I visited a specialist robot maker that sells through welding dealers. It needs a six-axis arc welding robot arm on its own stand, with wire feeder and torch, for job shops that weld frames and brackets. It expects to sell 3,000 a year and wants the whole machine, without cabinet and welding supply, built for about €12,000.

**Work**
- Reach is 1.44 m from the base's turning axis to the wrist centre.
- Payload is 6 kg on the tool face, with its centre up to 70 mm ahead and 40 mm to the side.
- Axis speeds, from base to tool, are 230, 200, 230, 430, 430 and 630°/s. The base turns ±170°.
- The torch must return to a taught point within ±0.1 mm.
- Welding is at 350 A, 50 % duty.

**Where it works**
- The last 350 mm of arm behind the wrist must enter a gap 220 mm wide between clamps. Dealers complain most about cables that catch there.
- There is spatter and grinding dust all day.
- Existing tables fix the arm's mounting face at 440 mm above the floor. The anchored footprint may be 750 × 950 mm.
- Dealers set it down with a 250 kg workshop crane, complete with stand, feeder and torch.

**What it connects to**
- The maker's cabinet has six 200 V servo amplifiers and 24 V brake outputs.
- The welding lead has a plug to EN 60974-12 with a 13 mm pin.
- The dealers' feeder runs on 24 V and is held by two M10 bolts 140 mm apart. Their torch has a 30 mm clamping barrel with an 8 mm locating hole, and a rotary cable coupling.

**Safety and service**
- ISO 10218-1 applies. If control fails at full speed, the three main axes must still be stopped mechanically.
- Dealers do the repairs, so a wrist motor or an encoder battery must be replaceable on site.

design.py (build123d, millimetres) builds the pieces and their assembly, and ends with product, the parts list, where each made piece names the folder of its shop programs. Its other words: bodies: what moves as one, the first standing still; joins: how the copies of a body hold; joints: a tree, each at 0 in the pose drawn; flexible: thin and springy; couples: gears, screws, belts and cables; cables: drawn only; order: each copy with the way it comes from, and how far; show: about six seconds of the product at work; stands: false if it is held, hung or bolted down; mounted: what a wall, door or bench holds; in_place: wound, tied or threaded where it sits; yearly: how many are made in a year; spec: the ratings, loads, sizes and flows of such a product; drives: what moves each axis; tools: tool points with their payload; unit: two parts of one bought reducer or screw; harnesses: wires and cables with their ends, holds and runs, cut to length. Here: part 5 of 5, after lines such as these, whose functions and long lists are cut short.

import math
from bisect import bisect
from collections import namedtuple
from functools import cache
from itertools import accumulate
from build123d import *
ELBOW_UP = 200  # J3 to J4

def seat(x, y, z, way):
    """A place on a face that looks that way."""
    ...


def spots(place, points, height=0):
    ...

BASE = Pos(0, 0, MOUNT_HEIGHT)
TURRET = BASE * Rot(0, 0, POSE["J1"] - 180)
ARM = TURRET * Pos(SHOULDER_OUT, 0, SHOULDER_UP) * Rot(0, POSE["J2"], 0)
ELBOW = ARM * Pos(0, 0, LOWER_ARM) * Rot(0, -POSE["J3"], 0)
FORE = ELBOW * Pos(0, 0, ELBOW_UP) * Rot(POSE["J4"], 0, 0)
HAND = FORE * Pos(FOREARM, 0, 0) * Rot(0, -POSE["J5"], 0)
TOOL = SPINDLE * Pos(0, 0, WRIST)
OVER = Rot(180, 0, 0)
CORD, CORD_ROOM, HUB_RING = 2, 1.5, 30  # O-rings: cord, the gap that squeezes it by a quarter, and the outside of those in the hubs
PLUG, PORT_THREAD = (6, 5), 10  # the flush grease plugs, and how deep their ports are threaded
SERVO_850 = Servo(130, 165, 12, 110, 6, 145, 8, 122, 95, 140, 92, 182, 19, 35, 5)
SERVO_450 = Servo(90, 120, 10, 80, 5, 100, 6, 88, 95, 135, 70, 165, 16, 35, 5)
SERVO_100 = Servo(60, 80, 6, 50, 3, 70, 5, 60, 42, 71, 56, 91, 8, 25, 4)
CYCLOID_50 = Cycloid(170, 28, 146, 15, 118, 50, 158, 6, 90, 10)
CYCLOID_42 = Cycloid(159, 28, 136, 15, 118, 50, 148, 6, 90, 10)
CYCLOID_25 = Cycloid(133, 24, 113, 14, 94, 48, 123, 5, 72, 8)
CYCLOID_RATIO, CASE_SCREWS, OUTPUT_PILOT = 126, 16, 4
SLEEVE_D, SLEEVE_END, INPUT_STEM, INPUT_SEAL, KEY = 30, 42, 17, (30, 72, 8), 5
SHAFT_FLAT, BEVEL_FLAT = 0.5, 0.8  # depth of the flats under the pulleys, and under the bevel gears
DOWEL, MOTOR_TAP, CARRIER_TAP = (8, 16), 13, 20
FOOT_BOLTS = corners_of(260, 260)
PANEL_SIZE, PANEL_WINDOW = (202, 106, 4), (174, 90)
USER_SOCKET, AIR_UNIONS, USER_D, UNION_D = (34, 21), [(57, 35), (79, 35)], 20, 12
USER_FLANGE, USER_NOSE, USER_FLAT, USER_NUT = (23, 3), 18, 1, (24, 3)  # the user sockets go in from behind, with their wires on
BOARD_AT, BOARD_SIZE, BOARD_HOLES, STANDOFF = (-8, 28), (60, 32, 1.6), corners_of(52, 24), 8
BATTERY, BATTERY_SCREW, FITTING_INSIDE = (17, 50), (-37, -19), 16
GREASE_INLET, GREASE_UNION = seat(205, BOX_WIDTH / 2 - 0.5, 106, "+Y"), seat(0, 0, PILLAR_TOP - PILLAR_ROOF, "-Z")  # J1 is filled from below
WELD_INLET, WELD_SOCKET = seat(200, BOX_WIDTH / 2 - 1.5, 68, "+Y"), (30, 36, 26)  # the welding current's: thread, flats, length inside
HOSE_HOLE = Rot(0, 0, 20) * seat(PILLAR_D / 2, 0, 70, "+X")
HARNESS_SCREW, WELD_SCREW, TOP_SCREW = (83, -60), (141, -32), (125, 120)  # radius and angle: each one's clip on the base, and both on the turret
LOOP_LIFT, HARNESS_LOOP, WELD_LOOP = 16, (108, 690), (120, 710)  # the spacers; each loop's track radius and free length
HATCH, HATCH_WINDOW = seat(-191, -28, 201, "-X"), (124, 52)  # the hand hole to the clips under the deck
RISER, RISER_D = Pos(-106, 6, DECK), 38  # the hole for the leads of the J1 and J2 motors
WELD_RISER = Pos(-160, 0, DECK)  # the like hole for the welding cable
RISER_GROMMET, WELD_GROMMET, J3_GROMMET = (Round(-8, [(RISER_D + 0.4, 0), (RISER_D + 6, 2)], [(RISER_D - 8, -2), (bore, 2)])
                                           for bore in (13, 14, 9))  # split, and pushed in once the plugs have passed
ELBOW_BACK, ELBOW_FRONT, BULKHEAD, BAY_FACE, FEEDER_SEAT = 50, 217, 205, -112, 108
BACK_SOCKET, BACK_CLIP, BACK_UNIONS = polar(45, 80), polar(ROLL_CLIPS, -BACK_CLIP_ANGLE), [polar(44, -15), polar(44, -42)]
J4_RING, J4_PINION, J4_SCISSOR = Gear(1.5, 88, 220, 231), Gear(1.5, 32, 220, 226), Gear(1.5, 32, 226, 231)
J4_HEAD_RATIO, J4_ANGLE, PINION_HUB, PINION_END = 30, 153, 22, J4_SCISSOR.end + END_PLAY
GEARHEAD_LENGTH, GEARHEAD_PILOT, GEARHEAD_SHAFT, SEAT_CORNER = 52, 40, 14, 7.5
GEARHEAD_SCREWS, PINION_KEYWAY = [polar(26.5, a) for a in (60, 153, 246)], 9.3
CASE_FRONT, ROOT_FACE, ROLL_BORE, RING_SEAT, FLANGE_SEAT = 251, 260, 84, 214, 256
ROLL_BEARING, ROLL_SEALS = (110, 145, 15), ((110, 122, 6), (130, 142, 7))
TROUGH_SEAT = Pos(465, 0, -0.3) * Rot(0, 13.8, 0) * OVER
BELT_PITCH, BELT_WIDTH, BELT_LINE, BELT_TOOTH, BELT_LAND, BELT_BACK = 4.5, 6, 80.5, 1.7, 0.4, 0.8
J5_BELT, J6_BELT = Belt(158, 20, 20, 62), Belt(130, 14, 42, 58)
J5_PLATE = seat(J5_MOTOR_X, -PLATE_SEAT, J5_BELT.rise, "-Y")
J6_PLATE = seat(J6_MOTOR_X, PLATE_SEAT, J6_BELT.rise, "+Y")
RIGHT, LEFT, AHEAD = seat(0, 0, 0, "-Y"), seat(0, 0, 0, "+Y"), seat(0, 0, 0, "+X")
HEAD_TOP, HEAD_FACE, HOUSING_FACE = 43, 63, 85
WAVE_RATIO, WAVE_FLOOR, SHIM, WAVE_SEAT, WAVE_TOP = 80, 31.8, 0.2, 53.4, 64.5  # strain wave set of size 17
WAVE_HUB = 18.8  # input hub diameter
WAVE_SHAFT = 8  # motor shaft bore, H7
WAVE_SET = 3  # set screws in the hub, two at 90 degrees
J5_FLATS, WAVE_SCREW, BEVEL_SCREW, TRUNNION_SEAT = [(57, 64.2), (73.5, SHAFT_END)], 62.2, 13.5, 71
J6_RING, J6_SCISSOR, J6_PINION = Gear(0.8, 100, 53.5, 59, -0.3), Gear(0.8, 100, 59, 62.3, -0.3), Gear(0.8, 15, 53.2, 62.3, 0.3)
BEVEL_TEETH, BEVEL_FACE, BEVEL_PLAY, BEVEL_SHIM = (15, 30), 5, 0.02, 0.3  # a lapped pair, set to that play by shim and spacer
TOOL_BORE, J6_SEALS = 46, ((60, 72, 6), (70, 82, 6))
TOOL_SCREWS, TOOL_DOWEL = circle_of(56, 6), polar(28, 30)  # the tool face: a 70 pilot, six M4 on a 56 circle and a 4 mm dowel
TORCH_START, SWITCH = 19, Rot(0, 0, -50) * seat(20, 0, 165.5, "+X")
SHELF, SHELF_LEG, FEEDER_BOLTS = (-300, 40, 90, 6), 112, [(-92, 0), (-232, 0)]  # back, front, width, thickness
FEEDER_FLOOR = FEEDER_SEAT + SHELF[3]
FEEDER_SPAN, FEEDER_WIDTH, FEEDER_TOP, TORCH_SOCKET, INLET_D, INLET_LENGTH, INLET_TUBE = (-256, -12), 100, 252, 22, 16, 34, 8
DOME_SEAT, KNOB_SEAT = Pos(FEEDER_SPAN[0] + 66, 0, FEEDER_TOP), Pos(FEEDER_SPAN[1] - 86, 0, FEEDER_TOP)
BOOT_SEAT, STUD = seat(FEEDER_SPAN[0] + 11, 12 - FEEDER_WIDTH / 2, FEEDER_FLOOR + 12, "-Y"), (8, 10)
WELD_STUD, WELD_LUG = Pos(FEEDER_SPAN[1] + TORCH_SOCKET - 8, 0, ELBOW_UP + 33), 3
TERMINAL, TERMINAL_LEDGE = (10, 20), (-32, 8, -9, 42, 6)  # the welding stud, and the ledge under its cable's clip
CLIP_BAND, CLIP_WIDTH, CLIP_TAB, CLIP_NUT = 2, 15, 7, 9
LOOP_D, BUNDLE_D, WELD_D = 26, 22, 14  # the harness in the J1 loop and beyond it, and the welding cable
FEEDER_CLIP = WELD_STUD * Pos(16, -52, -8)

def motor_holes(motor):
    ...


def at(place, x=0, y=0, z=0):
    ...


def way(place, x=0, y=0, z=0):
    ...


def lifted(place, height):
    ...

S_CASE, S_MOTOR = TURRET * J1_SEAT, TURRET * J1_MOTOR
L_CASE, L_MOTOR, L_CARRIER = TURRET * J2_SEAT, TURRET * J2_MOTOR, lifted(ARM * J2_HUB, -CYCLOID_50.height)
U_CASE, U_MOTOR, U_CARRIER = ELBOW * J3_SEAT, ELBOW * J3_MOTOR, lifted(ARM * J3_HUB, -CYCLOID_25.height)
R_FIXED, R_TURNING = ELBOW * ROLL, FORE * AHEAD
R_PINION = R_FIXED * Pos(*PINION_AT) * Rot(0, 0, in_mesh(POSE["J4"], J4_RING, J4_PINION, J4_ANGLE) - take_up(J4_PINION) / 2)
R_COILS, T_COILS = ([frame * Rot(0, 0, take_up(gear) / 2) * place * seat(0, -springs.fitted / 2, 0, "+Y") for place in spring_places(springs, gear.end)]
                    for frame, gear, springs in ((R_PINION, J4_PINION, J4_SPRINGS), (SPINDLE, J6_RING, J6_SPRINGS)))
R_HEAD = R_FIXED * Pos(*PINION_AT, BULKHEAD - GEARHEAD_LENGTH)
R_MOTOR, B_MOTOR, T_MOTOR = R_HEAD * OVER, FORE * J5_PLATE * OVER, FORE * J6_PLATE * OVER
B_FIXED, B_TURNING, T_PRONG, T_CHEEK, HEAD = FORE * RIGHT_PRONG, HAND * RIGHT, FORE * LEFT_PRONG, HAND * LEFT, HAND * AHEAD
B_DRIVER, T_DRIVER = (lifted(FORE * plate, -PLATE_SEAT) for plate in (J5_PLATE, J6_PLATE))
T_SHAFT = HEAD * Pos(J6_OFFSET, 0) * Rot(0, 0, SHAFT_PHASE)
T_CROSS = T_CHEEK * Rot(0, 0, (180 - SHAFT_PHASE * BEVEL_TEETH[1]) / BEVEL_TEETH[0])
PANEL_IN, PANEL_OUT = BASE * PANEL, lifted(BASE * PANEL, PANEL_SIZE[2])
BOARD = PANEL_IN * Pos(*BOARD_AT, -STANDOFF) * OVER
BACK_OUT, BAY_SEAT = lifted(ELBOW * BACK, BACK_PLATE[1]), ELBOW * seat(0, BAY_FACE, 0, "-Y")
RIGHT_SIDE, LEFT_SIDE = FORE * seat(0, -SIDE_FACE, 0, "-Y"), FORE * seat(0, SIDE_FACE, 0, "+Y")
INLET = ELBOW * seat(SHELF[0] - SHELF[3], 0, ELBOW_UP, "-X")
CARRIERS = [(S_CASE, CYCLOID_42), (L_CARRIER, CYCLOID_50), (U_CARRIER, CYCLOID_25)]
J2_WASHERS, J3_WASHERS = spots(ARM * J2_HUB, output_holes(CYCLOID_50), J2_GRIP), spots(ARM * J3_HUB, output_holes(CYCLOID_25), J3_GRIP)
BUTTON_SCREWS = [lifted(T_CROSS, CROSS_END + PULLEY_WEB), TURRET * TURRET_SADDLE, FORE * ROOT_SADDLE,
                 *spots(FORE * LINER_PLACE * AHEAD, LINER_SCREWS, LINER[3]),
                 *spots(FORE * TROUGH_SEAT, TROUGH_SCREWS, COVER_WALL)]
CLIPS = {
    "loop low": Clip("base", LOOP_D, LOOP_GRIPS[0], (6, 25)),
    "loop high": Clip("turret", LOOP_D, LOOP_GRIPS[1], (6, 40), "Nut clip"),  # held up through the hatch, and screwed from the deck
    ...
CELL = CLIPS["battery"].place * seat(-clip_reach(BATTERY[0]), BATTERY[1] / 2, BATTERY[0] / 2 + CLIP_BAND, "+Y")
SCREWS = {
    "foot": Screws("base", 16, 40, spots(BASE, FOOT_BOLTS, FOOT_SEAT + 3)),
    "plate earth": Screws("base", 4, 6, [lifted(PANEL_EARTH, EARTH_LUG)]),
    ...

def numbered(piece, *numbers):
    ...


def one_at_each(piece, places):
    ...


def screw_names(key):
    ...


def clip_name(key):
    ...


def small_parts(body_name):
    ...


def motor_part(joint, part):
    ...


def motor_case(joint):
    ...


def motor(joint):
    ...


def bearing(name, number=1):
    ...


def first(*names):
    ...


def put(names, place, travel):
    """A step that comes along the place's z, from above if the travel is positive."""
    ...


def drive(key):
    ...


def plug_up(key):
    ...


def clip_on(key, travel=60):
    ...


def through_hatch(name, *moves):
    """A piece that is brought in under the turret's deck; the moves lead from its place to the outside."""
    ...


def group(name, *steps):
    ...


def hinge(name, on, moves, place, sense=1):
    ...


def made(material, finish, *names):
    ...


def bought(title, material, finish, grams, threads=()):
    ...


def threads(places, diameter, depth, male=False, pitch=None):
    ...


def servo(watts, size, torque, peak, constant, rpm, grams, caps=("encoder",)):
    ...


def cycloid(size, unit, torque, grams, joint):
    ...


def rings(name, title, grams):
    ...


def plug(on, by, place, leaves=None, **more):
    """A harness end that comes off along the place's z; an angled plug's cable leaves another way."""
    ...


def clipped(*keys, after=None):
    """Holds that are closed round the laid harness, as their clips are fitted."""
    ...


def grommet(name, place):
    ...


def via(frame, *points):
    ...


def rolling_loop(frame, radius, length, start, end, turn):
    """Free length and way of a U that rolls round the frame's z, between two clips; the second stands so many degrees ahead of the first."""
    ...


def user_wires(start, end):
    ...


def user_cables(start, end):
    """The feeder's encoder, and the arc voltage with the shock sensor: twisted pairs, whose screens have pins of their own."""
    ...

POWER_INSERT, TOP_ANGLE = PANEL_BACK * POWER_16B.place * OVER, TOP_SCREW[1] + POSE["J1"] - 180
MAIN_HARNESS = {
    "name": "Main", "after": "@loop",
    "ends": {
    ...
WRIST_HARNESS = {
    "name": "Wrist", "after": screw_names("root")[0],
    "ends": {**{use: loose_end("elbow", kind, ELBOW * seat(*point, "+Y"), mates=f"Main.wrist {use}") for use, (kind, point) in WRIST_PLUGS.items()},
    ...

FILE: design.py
BATTERY_LEAD = {
    "name": "Battery lead", "after": "@battery",
    "ends": {"cell": plug("Battery-1", "lead", CELL), "board": {"board": "Battery board-1", "ref": "J1"}},
    "runs": [{"via": ["cell", 36, "board"], "cover": "twisted"}],
    "wires": [["CELL1", "cell.1", "board.1", "AWG24 red", 0.001], ["GND", "cell.2", "board.2", "AWG24 black", 0.001]],
}

WELD_WIRE, WELD_AMPS = "70 mm2 silicone flex black", 248  # the r.m.s. value of 350 A at 50 % duty

WELDING_CABLE = {
    "name": "Welding cable", "after": "@loop",
    "ends": {"source": plug("Weld socket-1", "ferrule", lifted(BASE * WELD_INLET * OVER, WELD_SOCKET[2])),
             "feeder": plug("Feeder-1", "ring M10", ELBOW * WELD_STUD * RIGHT * Rot(0, 0, 90), after=screw_names("weld end")[0])},
    "holds": {**clipped("weld loop low", after="@loop"), **clipped("weld loop high", "hood", "weld low", "weld high", "weld end"),
              "hole": grommet("Weld grommet-1", TURRET * WELD_RISER)},
    "runs": [{"via": ["source", 200, *via(BASE, (192, 30, 64), (160, -16, 42)),
                      *rolling_loop(BASE, *WELD_LOOP, "weld loop low", "weld loop high", TOP_ANGLE - WELD_SCREW[1]),
                      190, *via(TURRET, (-100, 70, 216), (-135, 44, 198), (-154, 14, 204)), "hole",
                      200, *via(TURRET, (-165, -30, 282), (-185, -85, 268), (-180, -122, 254)), "hood", 645,
                      *via(TURRET, (-80, -152, 256), (0, -172, 262), (100, -190, 315), (145, -198, 410), (122, -198, 540)), "weld low", 237,
                      "weld high",
                      545, *via(ARM, (-58, -192, 530), (-35, -175, 690), (-5, -130, 820)), "weld end", 42, "feeder"], "cover": "sleeve"}],
    "wires": [["WELD", "source.1", "feeder.1", WELD_WIRE, WELD_AMPS]],
}

# One power cable: its copper and the shock sensor's pair are laid round the wire liner and the gas hose. The swivel spares it the turns of J6.
TORCH_CABLE = {
    "name": "Torch cable", "after": "Torch holder-1",
    "ends": {name: plug(part, "mould", place, pins={str(pin): at(place, x) for pin, x in enumerate((0, -8, 8), 1)})
             for name, part, place in (("feeder", "Feeder-1", lifted(R_FIXED, FEEDER_SPAN[1] + TORCH_SOCKET)),
                                       ("torch", "Torch swivel-1", lifted(TOOL, TORCH_START) * OVER))},
    "runs": [{"via": ["feeder", 755, *via(FORE, (280, 0, 0), (370, 0, 0), (450, 0, 6), (500, 0, 20), (550, 0, 32), (605, 0, 26)),
                      *via(HAND, (40, 0, 0)), "torch"], "cover": "sleeve"}],
    "wires": [["WELD", "feeder.1", "torch.1", WELD_WIRE, WELD_AMPS],
              *([f"SHOCK {k}", f"feeder.{1 + k}", f"torch.{1 + k}", "AWG22 silicone flex white", 0.1] for k in (1, 2))],
    "cables": [{"kind": kind, "d": d, "from": "feeder", "to": "torch"} for kind, d in (("silicone gas hose 6x4", 6), ("wire liner hose 4.5x2", 4.5))],
}

GREASE_HOSE = {
    "name": "Grease hose", "after": "Grease union-1",
    "ends": {"inlet": plug("Grease inlet-1", "fitting", lifted(BASE * GREASE_INLET * OVER, FITTING_INSIDE)),
             "reducer": plug("Grease union-1", "fitting", lifted(BASE * GREASE_UNION, FITTING_INSIDE))},
    "runs": [["inlet", 270, *via(BASE, (165, 50, 98)), at(BASE * HOSE_HOLE), *via(BASE, (14, 5, 78)), "reducer"]],
    "cables": [{"kind": "PA hose 6x4", "d": 6, "from": "inlet", "to": "reducer"}],
}

FEEDER_LEAD = {
    "name": "Feeder lead",
    "ends": {"arm": plug("User socket-2", "M17 17", BACK_OUT * Pos(*BACK_SOCKET, USER_NOSE) * Rot(0, 0, -90), (0, 1, 0)),
             "feeder": plug("Feeder-1", "lead", ELBOW * seat(FEEDER_SPAN[1] - 70, FEEDER_WIDTH / 2 - 12, ELBOW_UP, "+Y"))},
    "runs": [{"via": ["arm", 145, "feeder"], "cover": "sleeve"}],
    "wires": user_wires("arm", "feeder"),
    "cables": user_cables("arm", "feeder"),
}

GAS_HOSE = {
    "name": "Gas hose",
    "ends": {"arm": plug("Air union-4", "fitting", BACK_OUT * Pos(*BACK_UNIONS[1], 16)),
             "valve": plug("Feeder-1", "fitting", ELBOW * seat(FEEDER_SPAN[0], -26, ELBOW_UP - 20, "-X"))},
    "runs": [["arm", 415, *via(ELBOW, (-8, 32, 250), (-45, 0, 264), (-75, -36, 262), (-168, -48, 256), (-240, -50, 240), (-292, -44, 208)), "valve"]],
    "cables": [{"kind": "black PU hose 6x4", "d": 6, "from": "arm", "to": "valve"}],
}

J4_COILS, J6_COILS = one_at_each("J4 gear spring", R_COILS), one_at_each("J6 gear spring", T_COILS)
BUSHES, BUSH_WASHERS = one_at_each("Insulating bush", TOOL_SCREWS), one_at_each("Bush washer", TOOL_SCREWS)
J2_HUB_WASHERS, J3_HUB_WASHERS = numbered("Washer M10", *range(4, 4 + len(J2_WASHERS))), one_at_each("Washer M8", J3_WASHERS)
OUT_OF_BAY = [way(ELBOW, x=-26.5), way(ELBOW, y=-90)]
BLUE, BLACK = "#1747b0 paint", "#1b1b1d paint"
PAINTED_SCREWS = [SCREWS[key][1:3] for key in ("J2 case", "J2 output", "J3 case", "J3 output")]  # they are sprayed with the arm
GEARHEAD = f"strain wave reducer, gearhead size 17, {J4_HEAD_RATIO} to 1, 8.8 N m, with motor adapter, crossed roller output bearing and keyed shaft"
WAVE_UNIT = f"strain wave reducer, cup component set 17, {WAVE_RATIO} to 1, 22 N m"
NEEDLES = "drawn cup needle bearing HK0509, 5 x 9 x 9"
FEEDER = "four-roll wire feeder 24 V 90 W with insulated feed plate, encoder and gas valve"
TORCH = "air-cooled robot MIG torch 350 A at 50 % duty, with shock sensor and rotary cable coupling"
CONNECTOR = "heavy-duty rectangular connector size 10B, 42 crimp contacts, 250 V 10 A, housing with single lever, and hood"
POWER_CONNECTOR = ("heavy-duty modular connector size 16B, 250 V: three modules of 3 x 40 A and 4 x 10 A crimp contacts, one of 12 x 10 A, "
                   "frame with two leading PE contacts, housing with single lever, and hood")

product = {
    "name": "Six-axis hollow-arm arc welding robot, 1.44 m reach, on a pedestal",
    "yearly": 3000,
    "pieces": {
        **made("mild steel S235", "#2a2a2a paint", "Floor plate"),
        **made("mild steel S235", BLACK, "Column", "Top plate", "Feeder bracket"),
        **made("mild steel S235", "#d9a21b paint", "Shipping bracket"),
        **made("mild steel S235", BLUE, "Connector plate", "Back plate", "Guide tube", "Hatch cover", "Tray cover"),
        **made("mild steel S235", "zinc steel", "Motor plate", "Bearing keeper", "Loop bracket"),
        **made("stainless spring steel 301", "bright steel", "Pivot shim"),
        **made("felt", "dark grey felt", "Dust ring", "Tray seal"),
        **made("PC V0", "black plastic", "Tunnel liner"),
        **made("cast iron", BLUE, "Base", "Turret"),  # EN-GJL-250
        # The foundry delivers the A356 castings solution-treated and aged to T6, as their casting steps say.
        **made("aluminium A356", BLUE, "Lower arm", "Elbow housing", "Gear case", "Forearm", "Wrist body"),
        **made("aluminium A380", BLUE, "Elbow cover", "Right cover", "Left cover", "Cable guard"),
        **made("aluminium 6061-T6", BLUE, "J4 retainer", "J6 housing"),
        **made("aluminium 6061-T6", "aluminium", "J5 hub", "J5 cap", "Trunnion", "Pivot spacer", "Torch ring", "Torch holder", "Clamp cap"),
        **made("case-hardening steel 16MnCr5", "bright steel", "J4 ring gear", "J4 pinion", "J4 scissor gear", "J6 ring gear", "J6 scissor gear",
               "J6 pinion shaft"),
        **made("spring steel", "bright steel", "J4 gear spring", "J6 gear spring"),
        **made("steel C45", "bright steel", "J4 flange", "Bevel spacer", "Bearing nut", "Flywheel", "J5 shaft", "Flexspline clamp", "Cross shaft"),
        **made("steel C45", "nickel steel", "Tool flange"),
        **made("steel C45", "blackened steel", "J6 retainer"),
        **made("steel C45", BLUE, "Stopper"),
        **made("phenolic laminate", "#b9b4a4 plastic", "Insulator"),
        **made("FR4", "green", "Battery board"),
        **servo(850, SERVO_850, 5.39, 13.8, 0.6, 4500, (4100, 1500, 1600, 300)),
        **servo(450, SERVO_450, 2.86, 8.92, 0.52, 5000, (2700, 900, 1200, 200)),
        **servo(100, SERVO_100, 0.318, 0.955, 0.35, 6000, (420, 150, 260, 70), ("encoder", "side encoder")),
        **cycloid(42, CYCLOID_42, 412, (2400, 3900), "J1"),
        **cycloid(50, CYCLOID_50, 500, (3500, 4100), "J2"),
        **cycloid(25, CYCLOID_25, 245, (1600, 2200), "J3"),
        "Gearhead case": bought(GEARHEAD, "aluminium", "grey steel", 480,
                                [*threads([place * OVER for place in spots(Pos(), motor_holes(SERVO_100))], 5, 10),
                                 *threads(spots(Pos(), GEARHEAD_SCREWS, GEARHEAD_LENGTH), 4, 10)]),
        "Gearhead wave generator": bought(GEARHEAD, "bearing steel", "bright steel", 45),
        "Gearhead output": bought(GEARHEAD, "alloy steel", "bright steel", 270,
                                  threads([Pos(0, 0, PINION_END - 0.3 - BULKHEAD + GEARHEAD_LENGTH)], 5, MOTOR_TAP)),
        "Circular spline": bought(WAVE_UNIT, "cast iron", "grey steel", 75),
        "Flexspline": bought(WAVE_UNIT, "alloy steel", "bright steel", 30),
        "Wave generator": bought(WAVE_UNIT, "bearing steel", "bright steel", 45,
                                 threads([Rot(0, 0, turn) * seat(WAVE_HUB / 2, 0, WAVE_SCREW - WAVE_SEAT, "+X") for turn in (0, -90)], WAVE_SET,
                                         (WAVE_HUB - WAVE_SHAFT) / 2)),
        "Friction shim": bought("diamond-coated friction shim for a size 17 flexspline, 0.2 thick", "steel", "grey steel", 0.7),
        "Bevel pinion": bought("hardened and lapped straight bevel gear, module 1, 15 teeth, flatted bore 6", "alloy steel", "bright steel", 6),
        "Bevel wheel": bought("hardened and lapped straight bevel gear, module 1, 30 teeth, flatted bore 8", "alloy steel", "bright steel", 22,
                              threads([seat(7.5, 0, BEVEL_SCREW, "+X")], 3, 3.5 + BEVEL_FLAT)),
        **{f"Pulley {teeth}": bought(f"timing pulley 4.5 mm pitch, {teeth} teeth, 6 mm belt, flatted bore 8", "aluminium", "aluminium", grams)
           for teeth, grams in ((14, 7), (20, 15), (42, 66))},
        **{name: bought(f"timing belt 4.5 mm pitch, 6 wide, endless, {belt.teeth * BELT_PITCH:.0f} long, {belt.teeth} teeth", "rubber",
                        "black rubber", 12) | {"flexible": True} for name, belt in (("J5 belt", J5_BELT), ("J6 belt", J6_BELT))},
        **rings(110, "crossed roller bearing RB11015, 110 x 145 x 15, preloaded", 750),
        **rings(60, "thin section ball bearing 60 x 78 x 10, sealed", 103),
        **rings("60 angular", "angular contact ball bearing 71812, 60 x 78 x 10, 25 degrees, of a matched back-to-back pair with 300 N preload", 100),
        **rings(608, "sealed ball bearing 608, 8 x 22 x 7", 12),
        **rings(55, "thin section ball bearing 55 x 72 x 9, sealed", 83),
        **rings(15, "sealed ball bearing 15 x 28 x 7", 16),
        **rings(8, "sealed ball bearing 8 x 16 x 5", 4),
        **rings(5, "sealed ball bearing 5 x 11 x 5", 2),
        "Needle bearing cup": bought(NEEDLES, "case-hardened sheet steel", "bright steel", 1.1),
        "Needle bearing cage": bought(NEEDLES, "bearing steel", "bright steel", 0.9),
        "Bevel shim": bought("shim ring DIN 988, 6 x 12, 0.1 to 0.5 thick as measured", "steel", "bright steel", 0.2),
        "Sealing cap": bought("sealing cap DIN 443, 8 mm", "steel", "zinc steel", 0.6),
        "Button screw": {"bought": "ISO7380 M4x8", "finish": "zinc steel"},
        **{f"O-ring {size - 2 * CORD}": {"bought": f"ORING {size - 2 * CORD}x{CORD}", "material": "rubber NBR"}
           for size in (HUB_RING, *(unit.pilot for _, unit in CARRIERS))},
        "Grease plug": {"bought": "ISO4026 M{}x{}".format(*PLUG), "finish": "zinc steel"},
        **{f"Seal {size[0]}": bought("rotary shaft seal {} x {} x {}, nbr".format(*size), "rubber NBR", "black rubber", grams)
           for size, grams in zip((INPUT_SEAL, *ROLL_SEALS, *J6_SEALS), (48, 26, 36, 15, 17))},
        "Stop pad": bought("stop buffer 26 x 22, steel collar with a urethane jacket, for an M10 screw", "steel", BLUE, 45),
        "Stopper sleeve": bought("urethane buffer sleeve 20 x 26 x 17, 90 Shore A", "rubber", BLUE, 5),
        "Grease inlet": bought("bulkhead grease nipple M12 with push-in end for 6 mm hose", "brass", "nickel", 18,
                               threads([Pos()], UNION_D, FITTING_INSIDE, True, 1)),
        "Grease union": bought("push-in union M6 for 6 mm grease hose", "brass", "nickel", 10, threads([Pos()], 6, 6, True)),
        **{f"{name} grommet": bought(f"split push-in grommet for a {RISER_D} mm hole and a {size.inside[1][0]} mm cable", "rubber NBR", "black rubber", 9)
           for name, size in (("Riser", RISER_GROMMET), ("Weld", WELD_GROMMET), ("J3", J3_GROMMET))},
        "Snout grommet": bought("split cable entry grommet 48 x 43 for a 38 mm sleeve", "rubber NBR", "black rubber", 11),
        "Socket housing": bought(CONNECTOR, "aluminium", "light grey paint", 150),
        "Socket hood": bought(CONNECTOR, "aluminium", "light grey paint", 210),
        "Socket lever": bought(CONNECTOR, "steel", "zinc steel", 40),
        "Power housing": bought(POWER_CONNECTOR, "aluminium", "light grey paint", 230),
        "Power hood": bought(POWER_CONNECTOR, "aluminium", "light grey paint", 290),
        "Power lever": bought(POWER_CONNECTOR, "steel", "zinc steel", 45),
        "Weld socket": bought("insulated welding panel socket to EN 60974-12, 13 mm pin, 400 A, clamp for 70 mm2", "brass", "black plastic", 170,
                              threads([Pos()], WELD_SOCKET[0], WELD_SOCKET[2], True, 1.5)),
        "User socket": bought("circular rear-mounting panel socket M20, 17 crimp contacts, 3 A", "brass", "nickel", 45,
                              threads([Pos(0, 0, USER_NOSE)], USER_D, USER_NOSE + PANEL_SIZE[2], True, 1)),
        "Socket nut": bought("jam nut M20 x 1 for a panel socket", "brass", "nickel", 5, threads([Pos(0, 0, USER_NUT[1])], USER_D, USER_NUT[1], pitch=1)),
        "Air union": bought("push-in bulkhead union M12 for 6 mm hose", "brass", "nickel", 20, threads([Pos()], UNION_D, FITTING_INSIDE, True, 1)),
        "Tube bush": bought("ribbed push-in edge bushing for tube 55 x 2, nylon", "PA6", "black plastic", 6),
        "Standoff": bought("hexagon standoff M3 x 8, male and female", "brass", "nickel", 2,
                           [*threads([Pos()], 3, PANEL_SIZE[2], True), *threads([Pos(0, 0, STANDOFF)], 3, 6)]),
        "Battery": bought("primary lithium thionyl chloride cell 3.6 V 3.4 Ah, 17 x 50, sleeved, with fuse and leads", "steel", "#6a2c8a plastic",
                          26),
        "Feeder": bought(FEEDER, "aluminium", "black plastic", 4300,
                         threads([place * OVER for place in spots(Pos(), FEEDER_BOLTS, FEEDER_FLOOR)], 10,
                                 26) + threads([DOME_SEAT, KNOB_SEAT, BOOT_SEAT], STUD[0], STUD[1] + 4)
                         + threads([lifted(WELD_STUD, TERMINAL[1])], *TERMINAL, True) + threads([FEEDER_CLIP], 6, TERMINAL_LEDGE[4])),
        "Terminal nut": {"bought": "ISO4032 M10", "finish": "zinc steel"},
        "Terminal cap": bought("insulating push-on terminal cap for an M10 stud and a 70 mm2 lug", "silicone", "black rubber", 7),
        "Feeder dome": bought(FEEDER, "PC", "white plastic", 30, threads([DOME_SEAT], *STUD, True)),
        "Feeder knob": bought(FEEDER, "steel", "zinc steel", 90, threads([KNOB_SEAT], *STUD, True)),
        "Feeder boot": bought(FEEDER, "PVC", "black plastic", 180, threads([BOOT_SEAT], *STUD, True)),
        "Conduit inlet": bought("insulating wire conduit coupling M16 with inlet guide", "PA6-GF30", "black plastic", 20,
                                threads([Pos()], INLET_D, SHELF[3], True, 1.5)),
        "Torch body": bought(TORCH, "brass", "black plastic", 430),
        "Torch swivel": bought(TORCH, "brass", "black plastic", 90),
        "Shock sensor": bought(TORCH, "aluminium", "grey steel", 300),
        "Sensor switch": bought(TORCH, "PA6", "white plastic", 20),
        "Neck nut": bought(TORCH, "brass", "brass", 90),
        "Torch neck": bought(TORCH, "copper", "black plastic", 190),
        "Nozzle": bought(TORCH, "copper", "grey steel", 90),
        **{f"Clip {clip.size}": bought(f"P-clip {clip.size} mm, rubber-lined steel, M{clip.screw[0]}", "steel", "zinc steel", clip.size)
           for clip in CLIPS.values() if clip.kind == "Clip"},
        **{f"Nut clip {size}": bought(f"P-clip {size} mm, rubber-lined steel, with a weld nut M6", "steel", "zinc steel", size + 2,
                                      threads([Pos(0, 0, CLIP_NUT)], 6, CLIP_NUT - CLIP_BAND)) for size in (BUNDLE_D, LOOP_D)},
        "Clip spacer": bought("spacer sleeve 6.4 x 13 x 8", "aluminium", "aluminium", 2),
        "Loop spacer": bought("spacer sleeve 6.4 x 13 x 16", "aluminium", "aluminium", 4),
        "Dowel 12": {"bought": "ISO2338 12x24"},
        "Dowel 8": {"bought": "ISO2338 8x16"},
        "Dowel 4": {"bought": "ISO2338 4x12"},
        "Washer M16": {"bought": "ISO7089 M16", "finish": "blackened steel"},
        "Insulating dowel": bought("ground glass-epoxy dowel pin 4 x 18", "FR4", "#b9b4a4 plastic", 0.4),
        "Washer M4": {"bought": "ISO7089 M4"},
        "Washer M8": {"bought": "ISO7089 M8"},  # these and the M10 are of the hard grade, 300 HV
        "Washer M10": {"bought": "ISO7089 M10"},
        "Pinion washer": bought("wide washer 5.3 x 25 x 1.2", "steel", "zinc steel", 4),
        # At 3 kN a screw the collars bear 140 MPa, a third of the laminate's strength, and the joint holds 75 N m.
        "Insulating bush": bought("insulating shoulder bush for M4, glass-epoxy laminate G11, collar 9 x 1.5", "FR4", "#b9b4a4 plastic", 0.3),
        "Bush washer": bought("hardened washer 4.3 x 8 x 1", "steel", "blackened steel", 0.3),
        "Set screw M3": {"bought": "ISO4026 M3x4"},
        "Set screw M4": {"bought": "ISO4026 M4x10"},
        **{f"Screw M{s.thread}x{s.length}": {"bought": f"ISO4762 M{s.thread}x{s.length}",
                                             "finish": BLUE if s[1:3] in PAINTED_SCREWS else "blackened steel"} for s in SCREWS.values()},
    },
    "bodies": {name: [*parts, *small_parts(name)] for name, parts in {
        "base": ["Base-1", "Reducer 42 carrier-1"],
        "turret": ["Turret-1", "Shipping bracket-1", "Reducer 42 case-1", "Reducer 50 case-1", "O-ring 132-1", "O-ring 142-1", *motor_case("J1"),
                   *motor_case("J2"), *numbered("Seal 30", 1, 2), *numbered("Stopper", 2, 3), *numbered("Stopper sleeve", 2, 3), "Riser grommet-1",
                   "Weld grommet-1", "Hatch cover-1", "Tray cover-1", "Tray seal-1", "Loop spacer-2", "Button screw-2"],
        "lower arm": ["Lower arm-1", "Reducer 50 carrier-1", "Reducer 25 carrier-1", *numbered("O-ring 26", 2, 3), *numbered("Dowel 8", 2, 3),
                      *J2_HUB_WASHERS, *J3_HUB_WASHERS, *numbered("Clip spacer", 1, 2)],
        "elbow": ["Elbow housing-1", "Elbow cover-1", "Back plate-1", "Guide tube-1", "Gear case-1", "J4 retainer-1",
                  "Reducer 25 case-1", "O-ring 109-1", *motor_case("J3"), *motor_case("J4"),
                  "Gearhead case-1", "Bearing 110 outer-1", "Seal 30-3", "Seal 110-1", "Seal 130-1",
                  *numbered("Stop pad", 1, 2), *numbered("Dowel 4", 1, 2), "J3 grommet-1", "Socket nut-2",
                  "Tube bush-1", "User socket-2", *numbered("Air union", 3, 4), "Feeder bracket-1", "Feeder-1", "Feeder dome-1",
                  "Feeder knob-1", "Feeder boot-1", "Conduit inlet-1", *numbered("Washer M10", 1, 2, 3), "Terminal nut-1", "Terminal cap-1",
                  "Snout grommet-1", "Clip spacer-3"],
        "forearm": ["Forearm-1", "J4 flange-1", "J4 ring gear-1", "Bearing 110 inner-1", "Right cover-1", "Left cover-1",
                    *numbered("Motor plate", 1, 2), *numbered("Washer M4", 1, 2, 3, 4), *motor_case("J5"), *motor_case("J6"),
                    "J5 hub-1", "J5 cap-1", "Circular spline-1", "Bearing keeper-1", "Bearing 60 inner-1", "Bearing 55 outer-1", "Bearing 15 outer-1",
                    "J5 belt-1", "J6 belt-1", "Dowel 4-5", "Dust ring-1", "Tunnel liner-1", "Pivot shim-1", *numbered("Button screw", *range(3, 10)),
                    "Cable guard-1"],
        "wrist": ["Wrist body-1", "Friction shim-1", "Flexspline-1", "Flexspline clamp-1", "Trunnion-1", "Pivot spacer-1", "J6 housing-1",
                  "J6 retainer-1", "Bearing 60 outer-1", *numbered("Bearing 60 angular outer", 1, 2), "Bearing 55 inner-1", "Bearing 8 outer-1",
                  *numbered("Bearing 608 outer", 1, 2), "Bearing 5 outer-1", "Needle bearing cup-1", "Needle bearing cage-1", "Bearing nut-1",
                  "Seal 60-1", "Seal 70-1", "Sealing cap-1", *numbered("Dowel 4", 3, 4),
                  "Torch swivel-1"],  # the swivel runs in the torch, and its cable keeps it from turning with J6
        "flange": ["Tool flange-1", "J6 ring gear-1", *numbered("Bearing 60 angular inner", 1, 2), "Insulator-1", "Insulating dowel-1", "Torch ring-1",
                   "Torch holder-1", "Clamp cap-1", *BUSHES, *BUSH_WASHERS, "J6 scissor gear-1", *J6_COILS, *numbered("Dowel 4", 6, 7), "Dowel 8-4",
                   "Torch body-1", "Shock sensor-1", "Sensor switch-1", "Neck nut-1", "Torch neck-1", "Nozzle-1"],
        **{f"{joint} rotor": [motor_part(joint, "rotor"), f"{joint} input gear-1"] for joint in ("J1", "J2", "J3")},
        "J4 pinion": ["J4 pinion-1", "J4 scissor gear-1", "Gearhead output-1", "Pinion washer-1", *J4_COILS],
        "J4 rotor": [motor_part("J4", "rotor"), "Gearhead wave generator-1"],
        "J5 input": ["J5 shaft-1", "Wave generator-1", *numbered("Set screw M3", 1, 3), "Pulley 20-2", "Bearing 15 inner-1", "Bearing 5 inner-1"],
        "J5 rotor": [motor_part("J5", "rotor"), "Pulley 20-1"],
        "J6 pinion": ["J6 pinion shaft-1", "Bevel wheel-1", "Bevel spacer-1", "Set screw M3-2", "Bearing 8 inner-1"],
        "J6 cross shaft": ["Cross shaft-1", "Bevel pinion-1", "Bevel shim-1", "Pulley 42-1", "Button screw-1", *numbered("Bearing 608 inner", 1, 2)],
        "J6 rotor": [motor_part("J6", "rotor"), "Pulley 14-1", "Flywheel-1", "Set screw M4-1"],
    }.items()},
    "joins": [
        ["Column-1", "Floor plate-1", "weld"], ["Column-1", "Top plate-1", "weld"], ["Guide tube-1", "Back plate-1", "weld"],  # MAG fillet welds
        ["Clamp cap-1", "Torch body-1", "clamp"], [clip_name("battery"), "Battery-1", "clamp"],
        ["Elbow cover-1", "Snout grommet-1", "clamp"], ["Dust ring-1", "Forearm-1", "glue"], ["Tray seal-1", "Turret-1", "glue"],
        *([part, seat_of, "press"] for seat_of, parts in {
            "Top plate-1": numbered("Dowel 12", 1, 2), "Base-1": ["Stopper-1"], "Feeder-1": ["Terminal cap-1"],
            "Turret-1": [*numbered("Seal 30", 1, 2), *numbered("Stopper", 2, 3), "Riser grommet-1", "Weld grommet-1"],
            **{f"Stopper-{number}": [f"Stopper sleeve-{number}"] for number in (1, 2, 3)},
            "Reducer 42 carrier-1": ["Dowel 8-1"], "Reducer 50 carrier-1": ["Dowel 8-2"], "Reducer 25 carrier-1": ["Dowel 8-3"],
            "Elbow housing-1": ["Seal 30-3", "Seal 110-1", "J3 grommet-1", *numbered("Dowel 4", 1, 2)], "J4 retainer-1": ["Seal 130-1"],
            "Guide tube-1": ["Tube bush-1"], "J4 flange-1": ["Dowel 4-5"],
            "Torch ring-1": ["Insulating dowel-1", *numbered("Dowel 4", 6, 7)], "Torch holder-1": ["Dowel 8-4"],
            "J5 cap-1": ["Bearing 15 outer-1"], "J5 shaft-1": ["Bearing 15 inner-1"],
            "Flexspline clamp-1": ["Bearing 5 outer-1", "Sealing cap-1"],
            "Wrist body-1": ["Bearing 60 outer-1", "Bearing 8 outer-1", "Seal 60-1", *numbered("Dowel 4", 3, 4)], "J6 retainer-1": ["Seal 70-1"],
            "J6 housing-1": ["Needle bearing cup-1"],
            "Trunnion-1": numbered("Bearing 608 outer", 1, 2), "Cross shaft-1": numbered("Bearing 608 inner", 1, 2),
            "J6 pinion shaft-1": ["Bearing 8 inner-1"],
        }.items() for part in parts),
    ],
    "joints": [
        hinge("J1", "base", "turret", S_CASE, -1),
        hinge("J2", "turret", "lower arm", ARM * LEFT),
        hinge("J3", "lower arm", "elbow", ELBOW * RIGHT),
        hinge("J4", "elbow", "forearm", lifted(R_FIXED, CASE_FRONT)),
        hinge("J5", "forearm", "wrist", B_FIXED),
        hinge("J6", "wrist", "flange", TOOL),
        *(hinge(name, on, name, place) for name, on, place in (
            ("J1 rotor", "turret", S_MOTOR), ("J2 rotor", "turret", L_MOTOR), ("J3 rotor", "elbow", U_MOTOR),
            ("J4 pinion", "elbow", lifted(R_PINION, BULKHEAD)), ("J4 rotor", "elbow", R_HEAD),
            ("J5 input", "forearm", lifted(B_FIXED, WAVE_TOP)), ("J5 rotor", "forearm", FORE * J5_PLATE),
            ("J6 pinion", "wrist", lifted(T_SHAFT, HEAD_TOP)), ("J6 cross shaft", "wrist", lifted(T_CROSS, 68)),
            ("J6 rotor", "forearm", FORE * J6_PLATE))),
    ],
    "couples": [
        {"follows": "J1 rotor", "drive": "J1", "ratio": -CYCLOID_RATIO, "between": ["J1 input gear-1", "Reducer 42 carrier-1"], "unit": True},
        {"follows": "J2 rotor", "drive": "J2", "ratio": CYCLOID_RATIO, "between": ["J2 input gear-1", "Reducer 50 carrier-1"], "unit": True},
        {"follows": "J3 rotor", "drive": "J3", "ratio": CYCLOID_RATIO, "between": ["J3 input gear-1", "Reducer 25 carrier-1"], "unit": True},
        {"follows": "J4 pinion", "drive": "J4", "ratio": -J4_RING.teeth / J4_PINION.teeth, "between": ["J4 pinion-1", "J4 ring gear-1"]},
        {"follows": "J4 rotor", "drive": "J4 pinion", "ratio": -J4_HEAD_RATIO, "between": ["Gearhead wave generator-1", "Gearhead output-1"],
         "unit": True},
        {"follows": "J5 input", "drive": "J5", "ratio": -WAVE_RATIO, "between": ["Wave generator-1", "Flexspline-1"], "unit": True},
        {"follows": "J5 rotor", "drive": "J5 input", "between": ["Pulley 20-1", "Pulley 20-2"], "belt": "J5 belt-1"},
        {"follows": "J6 pinion", "drive": "J6", "ratio": -J6_RING.teeth / J6_PINION.teeth, "between": ["J6 pinion shaft-1", "J6 ring gear-1"]},
        {"follows": "J6 cross shaft", "drive": "J6 pinion", "ratio": -BEVEL_TEETH[1] / BEVEL_TEETH[0],
         "between": ["Bevel pinion-1", "Bevel wheel-1"]},
        {"follows": "J6 rotor", "drive": "J6 cross shaft", "between": ["Pulley 14-1", "Pulley 42-1"], "belt": "J6 belt-1"},
    ],
    # Motor torque times ratio and efficiency, or the reducer's own rating where that is less.
    # J1 to J3 give their rated torque without end to 70 degrees a second; at top speed, in short moves, their back EMF is 152 V of the 200.
    "drives": [{"joint": joint, "by": [motor_part(joint, "stator"), motor_part(joint, "rotor")], "rated": rated, "peak": peak, "speed": speed,
                "brake": True} | ({"with": "J5"} if joint == "J6" else {})
               for joint, rated, peak, speed in (("J1", 288, 890, 230), ("J2", 500, 1250, 200), ("J3", 245, 612, 230), ("J4", 17, 42, 430),
                                                 ("J5", 18, 43, 430), ("J6", 10, 30, 630))],
    "tools": [{"on": "Tool flange-1", "at": at(TOOL), "payload_kg": 6}],
    "order": [
        first("Floor plate-1"), put("Column-1", BASE, 50), put("Top plate-1", BASE, 50), put(numbered("Dowel 12", 1, 2), BASE, 20),

        group("base", first("Base-1"), put("O-ring 26-1", BASE, 20), put("Stopper-1", BASE, 60), put("Stopper sleeve-1", BASE, 30),
              put("Grease inlet-1", BASE * GREASE_INLET, 30), put("Weld socket-1", BASE * WELD_INLET, 40)),
        # Each reducer takes its dowel on the bench, with the anvil under its carrier, so that no force passes its bearings.
        *(group(f"J{number} reducer", first(f"Reducer {size} case-1", f"Reducer {size} carrier-1"), put(f"Dowel 8-{number}", place, 20))
          for number, size, place in ((1, 42, S_CASE), (2, 50, L_CASE), (3, 25, U_CASE))),
        group("swivel", first("Turret-1"), put("Seal 30-1", S_CASE, 90), put("O-ring 132-1", S_CASE, 60),
              put("@J1 reducer", S_CASE, 80), drive("J1 case"),
              put("@base", S_CASE, 60), drive("J1 output"), put("Grease union-1", S_CASE, 140)),
        put("@swivel", BASE, 50),
        *({"put": [name], "path": [[0, 0, 45], [x, y, 0]]} for names in (numbered("Washer M16", 1, 2, 3, 4), screw_names("foot"))
          for name, (x, y) in zip(names, FOOT_BOLTS)),
        group("J1 motor", motor("J1"), put("J1 input gear-1", S_MOTOR, -40), drive("J1 input")), put("@J1 motor", S_MOTOR, 420), drive("J1 motor"),
        plug_up("J1 vent"),
        put("Seal 30-2", L_MOTOR, 40), put("O-ring 142-1", L_CASE, 30), put("@J2 reducer", L_CASE, 40),
        drive("J2 case"), put(numbered("Stopper", 2, 3), L_CASE, 50), put(numbered("Stopper sleeve", 2, 3), L_CASE, 25),
        group("J2 motor", motor("J2"), put("J2 input gear-1", L_MOTOR, -40), drive("J2 input")), put("@J2 motor", L_MOTOR, 240), drive("J2 motor"),
        plug_up("J2 vent"), put("Button screw-2", BUTTON_SCREWS[1], 12),
        group("lower arm", first("Lower arm-1"), put(numbered("O-ring 26", 2, 3), L_CASE, -20)), put("@lower arm", L_CASE, 60),
        put(J2_HUB_WASHERS, L_CASE, 30), drive("J2 output"),
        # Each split gear meets its mate with the loose half first, is wound up against its springs, and is then pushed home.
        group("J4 pinion", first("J4 pinion-1"), put(J4_COILS, R_FIXED, 10), put("J4 scissor gear-1", R_FIXED, 15)),
        group("J6 gear", first("J6 ring gear-1"), put(J6_COILS, HEAD, 15), put("J6 scissor gear-1", HEAD, 15)),
        group("J4 output", first("Gear case-1"), put(bearing(110), R_FIXED, 30), put("J4 ring gear-1", R_FIXED, -40), put("J4 flange-1", R_FIXED, 30),
              drive("J4 ring"), put("Dowel 4-5", R_FIXED, 15)),
        group("elbow", first("Elbow housing-1"), put("Seal 30-3", U_MOTOR, 40), put("O-ring 109-1", U_CASE, 50),
              put("@J3 reducer", U_CASE, 60), drive("J3 case"),
              put(numbered("Stop pad", 1, 2), U_CASE, 20), drive("J3 pads"),
              {"put": ["Gearhead case-1", "Gearhead wave generator-1", "Gearhead output-1"], "path": OUT_OF_BAY}, drive("gearhead"),
              put("Seal 110-1", R_FIXED, 20), put(numbered("Dowel 4", 1, 2), R_FIXED, 20),
              put("@J4 pinion", R_FIXED, 20), put("Pinion washer-1", R_FIXED, 10), drive("J4 pinion"),
              put("@J4 output", R_FIXED, 50), put("J4 retainer-1", R_FIXED, 20), put("Seal 130-1", R_FIXED, 20), drive("J4 case"),
              motor("J4") | {"path": OUT_OF_BAY}, put(screw_names("J4 motor"), R_MOTOR, 115)),
        put("@elbow", U_CASE, -120), put(J3_HUB_WASHERS, U_CASE, 30), drive("J3 output"), plug_up("hubs"),
        group("J3 motor", motor("J3"), put("J3 input gear-1", U_MOTOR, -40), drive("J3 input")), put("@J3 motor", U_MOTOR, 130), drive("J3 motor"),
        plug_up("J3 vent"), plug_up("J4"),
        group("forearm", first("Forearm-1"), put("Dust ring-1", R_FIXED, -40), put("Button screw-3", BUTTON_SCREWS[2], 12),
              put("Tunnel liner-1", R_FIXED, 130), put(numbered("Button screw", 4, 5), R_FIXED, 12)),
        put("@forearm", R_FIXED, 40), drive("root"), *clip_on("ring", 20),
        group("J6 output", first("J6 housing-1"), put(["Needle bearing cup-1", "Needle bearing cage-1"], HEAD, -15),
              put(bearing("60 angular", 1), HEAD, 30), put(bearing("60 angular", 2), HEAD, 30), put("Tool flange-1", HEAD, 30),
              put("J6 pinion shaft-1", HEAD, -20), put("@J6 gear", HEAD, -70), drive("J6 ring"),
              put("J6 retainer-1", HEAD, 30), put("Seal 70-1", HEAD, 30), drive("J6 retainer")),
        group("wrist", first("Wrist body-1"), put("Bevel wheel-1", T_CHEEK, 40), put("Bevel spacer-1", HEAD, 55), put(bearing(8), HEAD, 50),
              put("Bearing nut-1", HEAD, 45), put("Seal 60-1", HEAD, 30), put(numbered("Dowel 4", 3, 4), HEAD, 20), put("@J6 output", HEAD, 70), drive("J6 housing"),
              put("Set screw M3-2", T_SHAFT * AHEAD, 25), put(bearing(60), B_FIXED, 20), plug_up("J6"), plug_up("bevel"), plug_up("wrist vents")),
        group("clamp", first("Flexspline clamp-1"), put("Sealing cap-1", B_FIXED, 15)),
        put("@wrist", HEAD, 130), put("J5 hub-1", B_FIXED, 50), put("Friction shim-1", B_FIXED, 50), put("Flexspline-1", B_FIXED, 50),
        put("@clamp", B_FIXED, 50), drive("flexspline"), put(bearing(5), B_FIXED, 50),
        put("Circular spline-1", B_FIXED, 30), drive("spline"),
        group("J5 input", first("J5 shaft-1"), put("Wave generator-1", B_FIXED, -40), put("Set screw M3-1", B_FIXED * AHEAD, 25),
              put("Set screw M3-3", B_FIXED * RIGHT, 25),
              put(bearing(15), B_FIXED, 20), put("J5 cap-1", B_FIXED, 25)),
        put("@J5 input", B_FIXED, 50), drive("J5 hub"), plug_up("J5"),
        put("Pivot spacer-1", T_PRONG, 20), put(bearing(55), T_PRONG, 20), put("Pivot shim-1", T_PRONG, 10),
        put("Bearing keeper-1", T_PRONG, 10), drive("keeper"),
        group("J6 input", first("Trunnion-1"), put(bearing(608, 1), T_CHEEK, -25), put("Cross shaft-1", T_CHEEK, 30), put(bearing(608, 2), T_CHEEK, 25),
              put("Bevel shim-1", T_CHEEK, -20), put("Bevel pinion-1", T_CHEEK, -20), drive("bevel")),
        put("@J6 input", T_PRONG, 40), drive("trunnion"),
        group("J5 motor", first("Motor plate-1"), put(motor("J5")["put"], B_MOTOR, 40), drive("J5 motor")), put("@J5 motor", B_DRIVER, 130),
        put(numbered("Washer M4", 1, 2), B_DRIVER, 20), drive("J5 plate"),
        group("J6 motor", first("Motor plate-2"), put(motor("J6")["put"], T_MOTOR, 40), drive("J6 motor"), put("Flywheel-1", T_DRIVER, 30),
              put("Set screw M4-1", T_DRIVER * AHEAD, 20)),
        put("@J6 motor", T_DRIVER, 130), put(numbered("Washer M4", 3, 4), T_DRIVER, 20), drive("J6 plate"),
        # The belts are endless: each goes on round its two pulleys before these are pushed home, and is then tensioned
        put(numbered("Pulley 20", 1, 2), B_FIXED, 20), drive("J5 driver"), drive("J5 driven"), {"put": ["J5 belt-1"], "in_place": "wound"},
        put(["Pulley 14-1", "Pulley 42-1"], T_PRONG, 20), drive("J6 driver"), put("Button screw-1", T_PRONG, 12),
        {"put": ["J6 belt-1"], "in_place": "wound"},
        group("loop", first("Loop bracket-1"), put("Loop spacer-1", BASE, 20), *clip_on("loop low"), *clip_on("weld loop low")),
        {"put": ["@loop"], "path": [way(BASE, 3, 0, 27.5), way(BASE, 43, 28), way(BASE, 200)]}, drive("loop bracket"), drive("earth"),
        *(through_hatch(name, (0, 0, -7), (-60, -40), (-30, -70), (-100,)) for name in (clip_name("weld loop high"), "Loop spacer-2", clip_name("loop high"))),
        drive("loop high"), through_hatch(clip_name("ceiling"), (0, 0, -12), (-80,)), drive("ceiling"),
        put("Hatch cover-1", TURRET * HATCH, 20), drive("hatch"), put(["Riser grommet-1", "Weld grommet-1"], TURRET, 20),
        put("Tray seal-1", TURRET, 50), *clip_on("tray"), put("Tray cover-1", TURRET, 20), drive("tray cover"), *clip_on("deck"), *clip_on("hood"),
        put(numbered("Clip spacer", 1, 2), L_CASE, 60), *clip_on("grip low"),
        {"put": [clip_name("grip high")], "path": [way(ARM, 0, -3), way(ARM, 3, 0, 30), way(ARM, 0, -60)]}, drive("grip high"), *clip_on("arm low"), *clip_on("arm high"),
        *clip_on("weld low"), *clip_on("weld high"),
        put("Clip spacer-3", BAY_SEAT, 20), *clip_on("snout"), put("Snout grommet-1", BAY_SEAT, 50), put("J3 grommet-1", U_MOTOR, 20),
        group("back", first("Back plate-1"), put("Guide tube-1", R_FIXED, 30), put("Tube bush-1", R_FIXED, 20), put("User socket-2", BACK_OUT, -30),
              put(["Socket nut-2", *numbered("Air union", 3, 4)], BACK_OUT, 30), *clip_on("wrist", 240)),
        put("@back", BACK_OUT, 250), drive("back"),
        group("panel", first("Connector plate-1"),
              *(put([f"{name} {part}-1" for part in ("housing", "hood", "lever")], PANEL_OUT, 30) for name in ("Socket", "Power")), drive("sockets"),
              put("User socket-1", PANEL_OUT, -30), put(["Socket nut-1", *numbered("Air union", 1, 2)], PANEL_OUT, 30),
              drive("plate earth"), put(numbered("Standoff", 1, 2, 3, 4), BOARD, 20),
              put("Battery board-1", BOARD, 20), drive("board"),
              group("battery", first(clip_name("battery")), put("Battery-1", CLIPS["battery"].place * LEFT, 50)), put("@battery", BOARD, 30),
              drive("battery")),
        put("@panel", PANEL_OUT, 50), drive("panel"),
        put("Right cover-1", RIGHT_SIDE, 30), drive("right cover"), put("Left cover-1", LEFT_SIDE, 30), drive("left cover"),
        put("Elbow cover-1", BAY_SEAT, 50), drive("bay"),
        put("Shipping bracket-1", TURRET, 200), drive("bracket"),
        put("Feeder bracket-1", ELBOW, 20), drive("shelf"), put(["Feeder-1", "Feeder dome-1", "Feeder knob-1", "Feeder boot-1"], ELBOW, 200),
        put(numbered("Washer M10", 1, 2), ELBOW, -10), drive("feeder"), put("Conduit inlet-1", INLET, 70),
        *clip_on("weld end"), put("Washer M10-3", ELBOW, 25), put("Terminal nut-1", ELBOW, 25), put("Terminal cap-1", ELBOW, 30),
        put("Insulator-1", TOOL, 20), put("Torch ring-1", TOOL, 20), put("Insulating dowel-1", TOOL, 30),
        put(BUSHES, TOOL, 20), put(BUSH_WASHERS, TOOL, 20), drive("tool"), put(numbered("Dowel 4", 6, 7), TOOL * AHEAD, -30),
        put("Torch holder-1", TOOL * AHEAD, -60), drive("post"), put("Dowel 8-4", TOOL * AHEAD, 30),
        put(["Torch swivel-1", "Torch body-1", "Shock sensor-1", "Sensor switch-1", "Neck nut-1", "Torch neck-1", "Nozzle-1"], TOOL * AHEAD, 70),
        put("Clamp cap-1", TOOL * AHEAD, 30), drive("clamp"),
        put("Cable guard-1", FORE * TROUGH_SEAT, 60), put(numbered("Button screw", 6, 7, 8, 9), FORE * TROUGH_SEAT, 12),
    ],
    # Supply, fused in the controller's cabinet and the welder; the stop circuit cuts the servo supply and lets the brakes close:
    #   200 V three-phase from six servo amplifiers, by 2BC and the Main harness: J1 and J3 5.5 A (17 peak) and J2 9 A (23) on 40 A contacts
    #   and 28 A motor plugs, J4 to J6 0.9 A (2.8) on 10 A contacts
    #   protective earth, by the leading PE contacts of 2BC, which also earth its housing and hood: to the base, the connector plate and each motor
    #   24 V, 0.5 A from a brake output to each of the six brakes, by 2BC and the Main harness
    #   5 V, 0.2 A, a data pair and the frame ground of their screen from the axis board to each encoder, by 1BC and the Main harness; J5 and J6 go on by the Wrist harness
    #   3.6 V, 0.15 mA from the cell through the battery board to the six encoders, by the Main harness
    #   24 V from the welder to the feed motor (3.8 A) and gas valve (0.4 A); in screened pairs the feed encoder, the arc voltage and the
    #   shock sensor's stop contact: user sockets and Feeder lead
    #   welding current, 350 A at most, from the welder by the socket on the base, the Welding cable and the Torch cable
    "harnesses": [MAIN_HARNESS, WRIST_HARNESS, BATTERY_LEAD, WELDING_CABLE, TORCH_CABLE, FEEDER_LEAD, GAS_HOSE, GREASE_HOSE],
    "cables": [{"d": 10, "finish": "black plastic", "through": [  # the conduit for the welding wire; it goes on along the floor to the drum
        ["elbow", at(INLET, z=INLET_LENGTH), way(INLET, z=1)],
        *(["turret", at(TURRET, x, 0, z), way(TURRET, *heading)]
          for x, z, heading in ((-761, 1170, (-4, 0, -1)), (-1014, 972, (0, 0, -1)), (-703, 744, (4, 0, -1)), (-200, 648, (2, 0, -1)))),
        ["turret", at(TURRET, -100, 215, 330), way(TURRET, -1, 1, -4)], ["base", at(BASE, 125, 270, -170), [0, 0, -1]],
        ["base", [250, 540, 5], [0.4, 0.9, 0]]]}],
    "show": [
        {"move": {"J1": -25, "J2": 32, "J3": -14, "J4": 18, "J5": 34, "J6": -35}, "seconds": 1.5},
        {"move": {"J1": -50, "J2": 32, "J3": -14, "J4": 40, "J5": 30, "J6": -80}, "seconds": 1.5, "steady": True},
        {"move": {"J1": -75, "J2": 38, "J3": -2, "J4": 60, "J5": 20, "J6": -130}, "seconds": 1.5, "steady": True},
        {"move": {"J1": -40, "J2": -10, "J3": 15, "J4": -40, "J5": 80, "J6": 100}, "seconds": 1.5},
        {"move": {"J1": 0, "J2": 0, "J3": 0, "J4": 0, "J5": 0, "J6": 0}, "seconds": 1},
    ],
    "stands": False,
    "mounted": ["Floor plate-1"],
    "spec": {"grams": 223000},
}
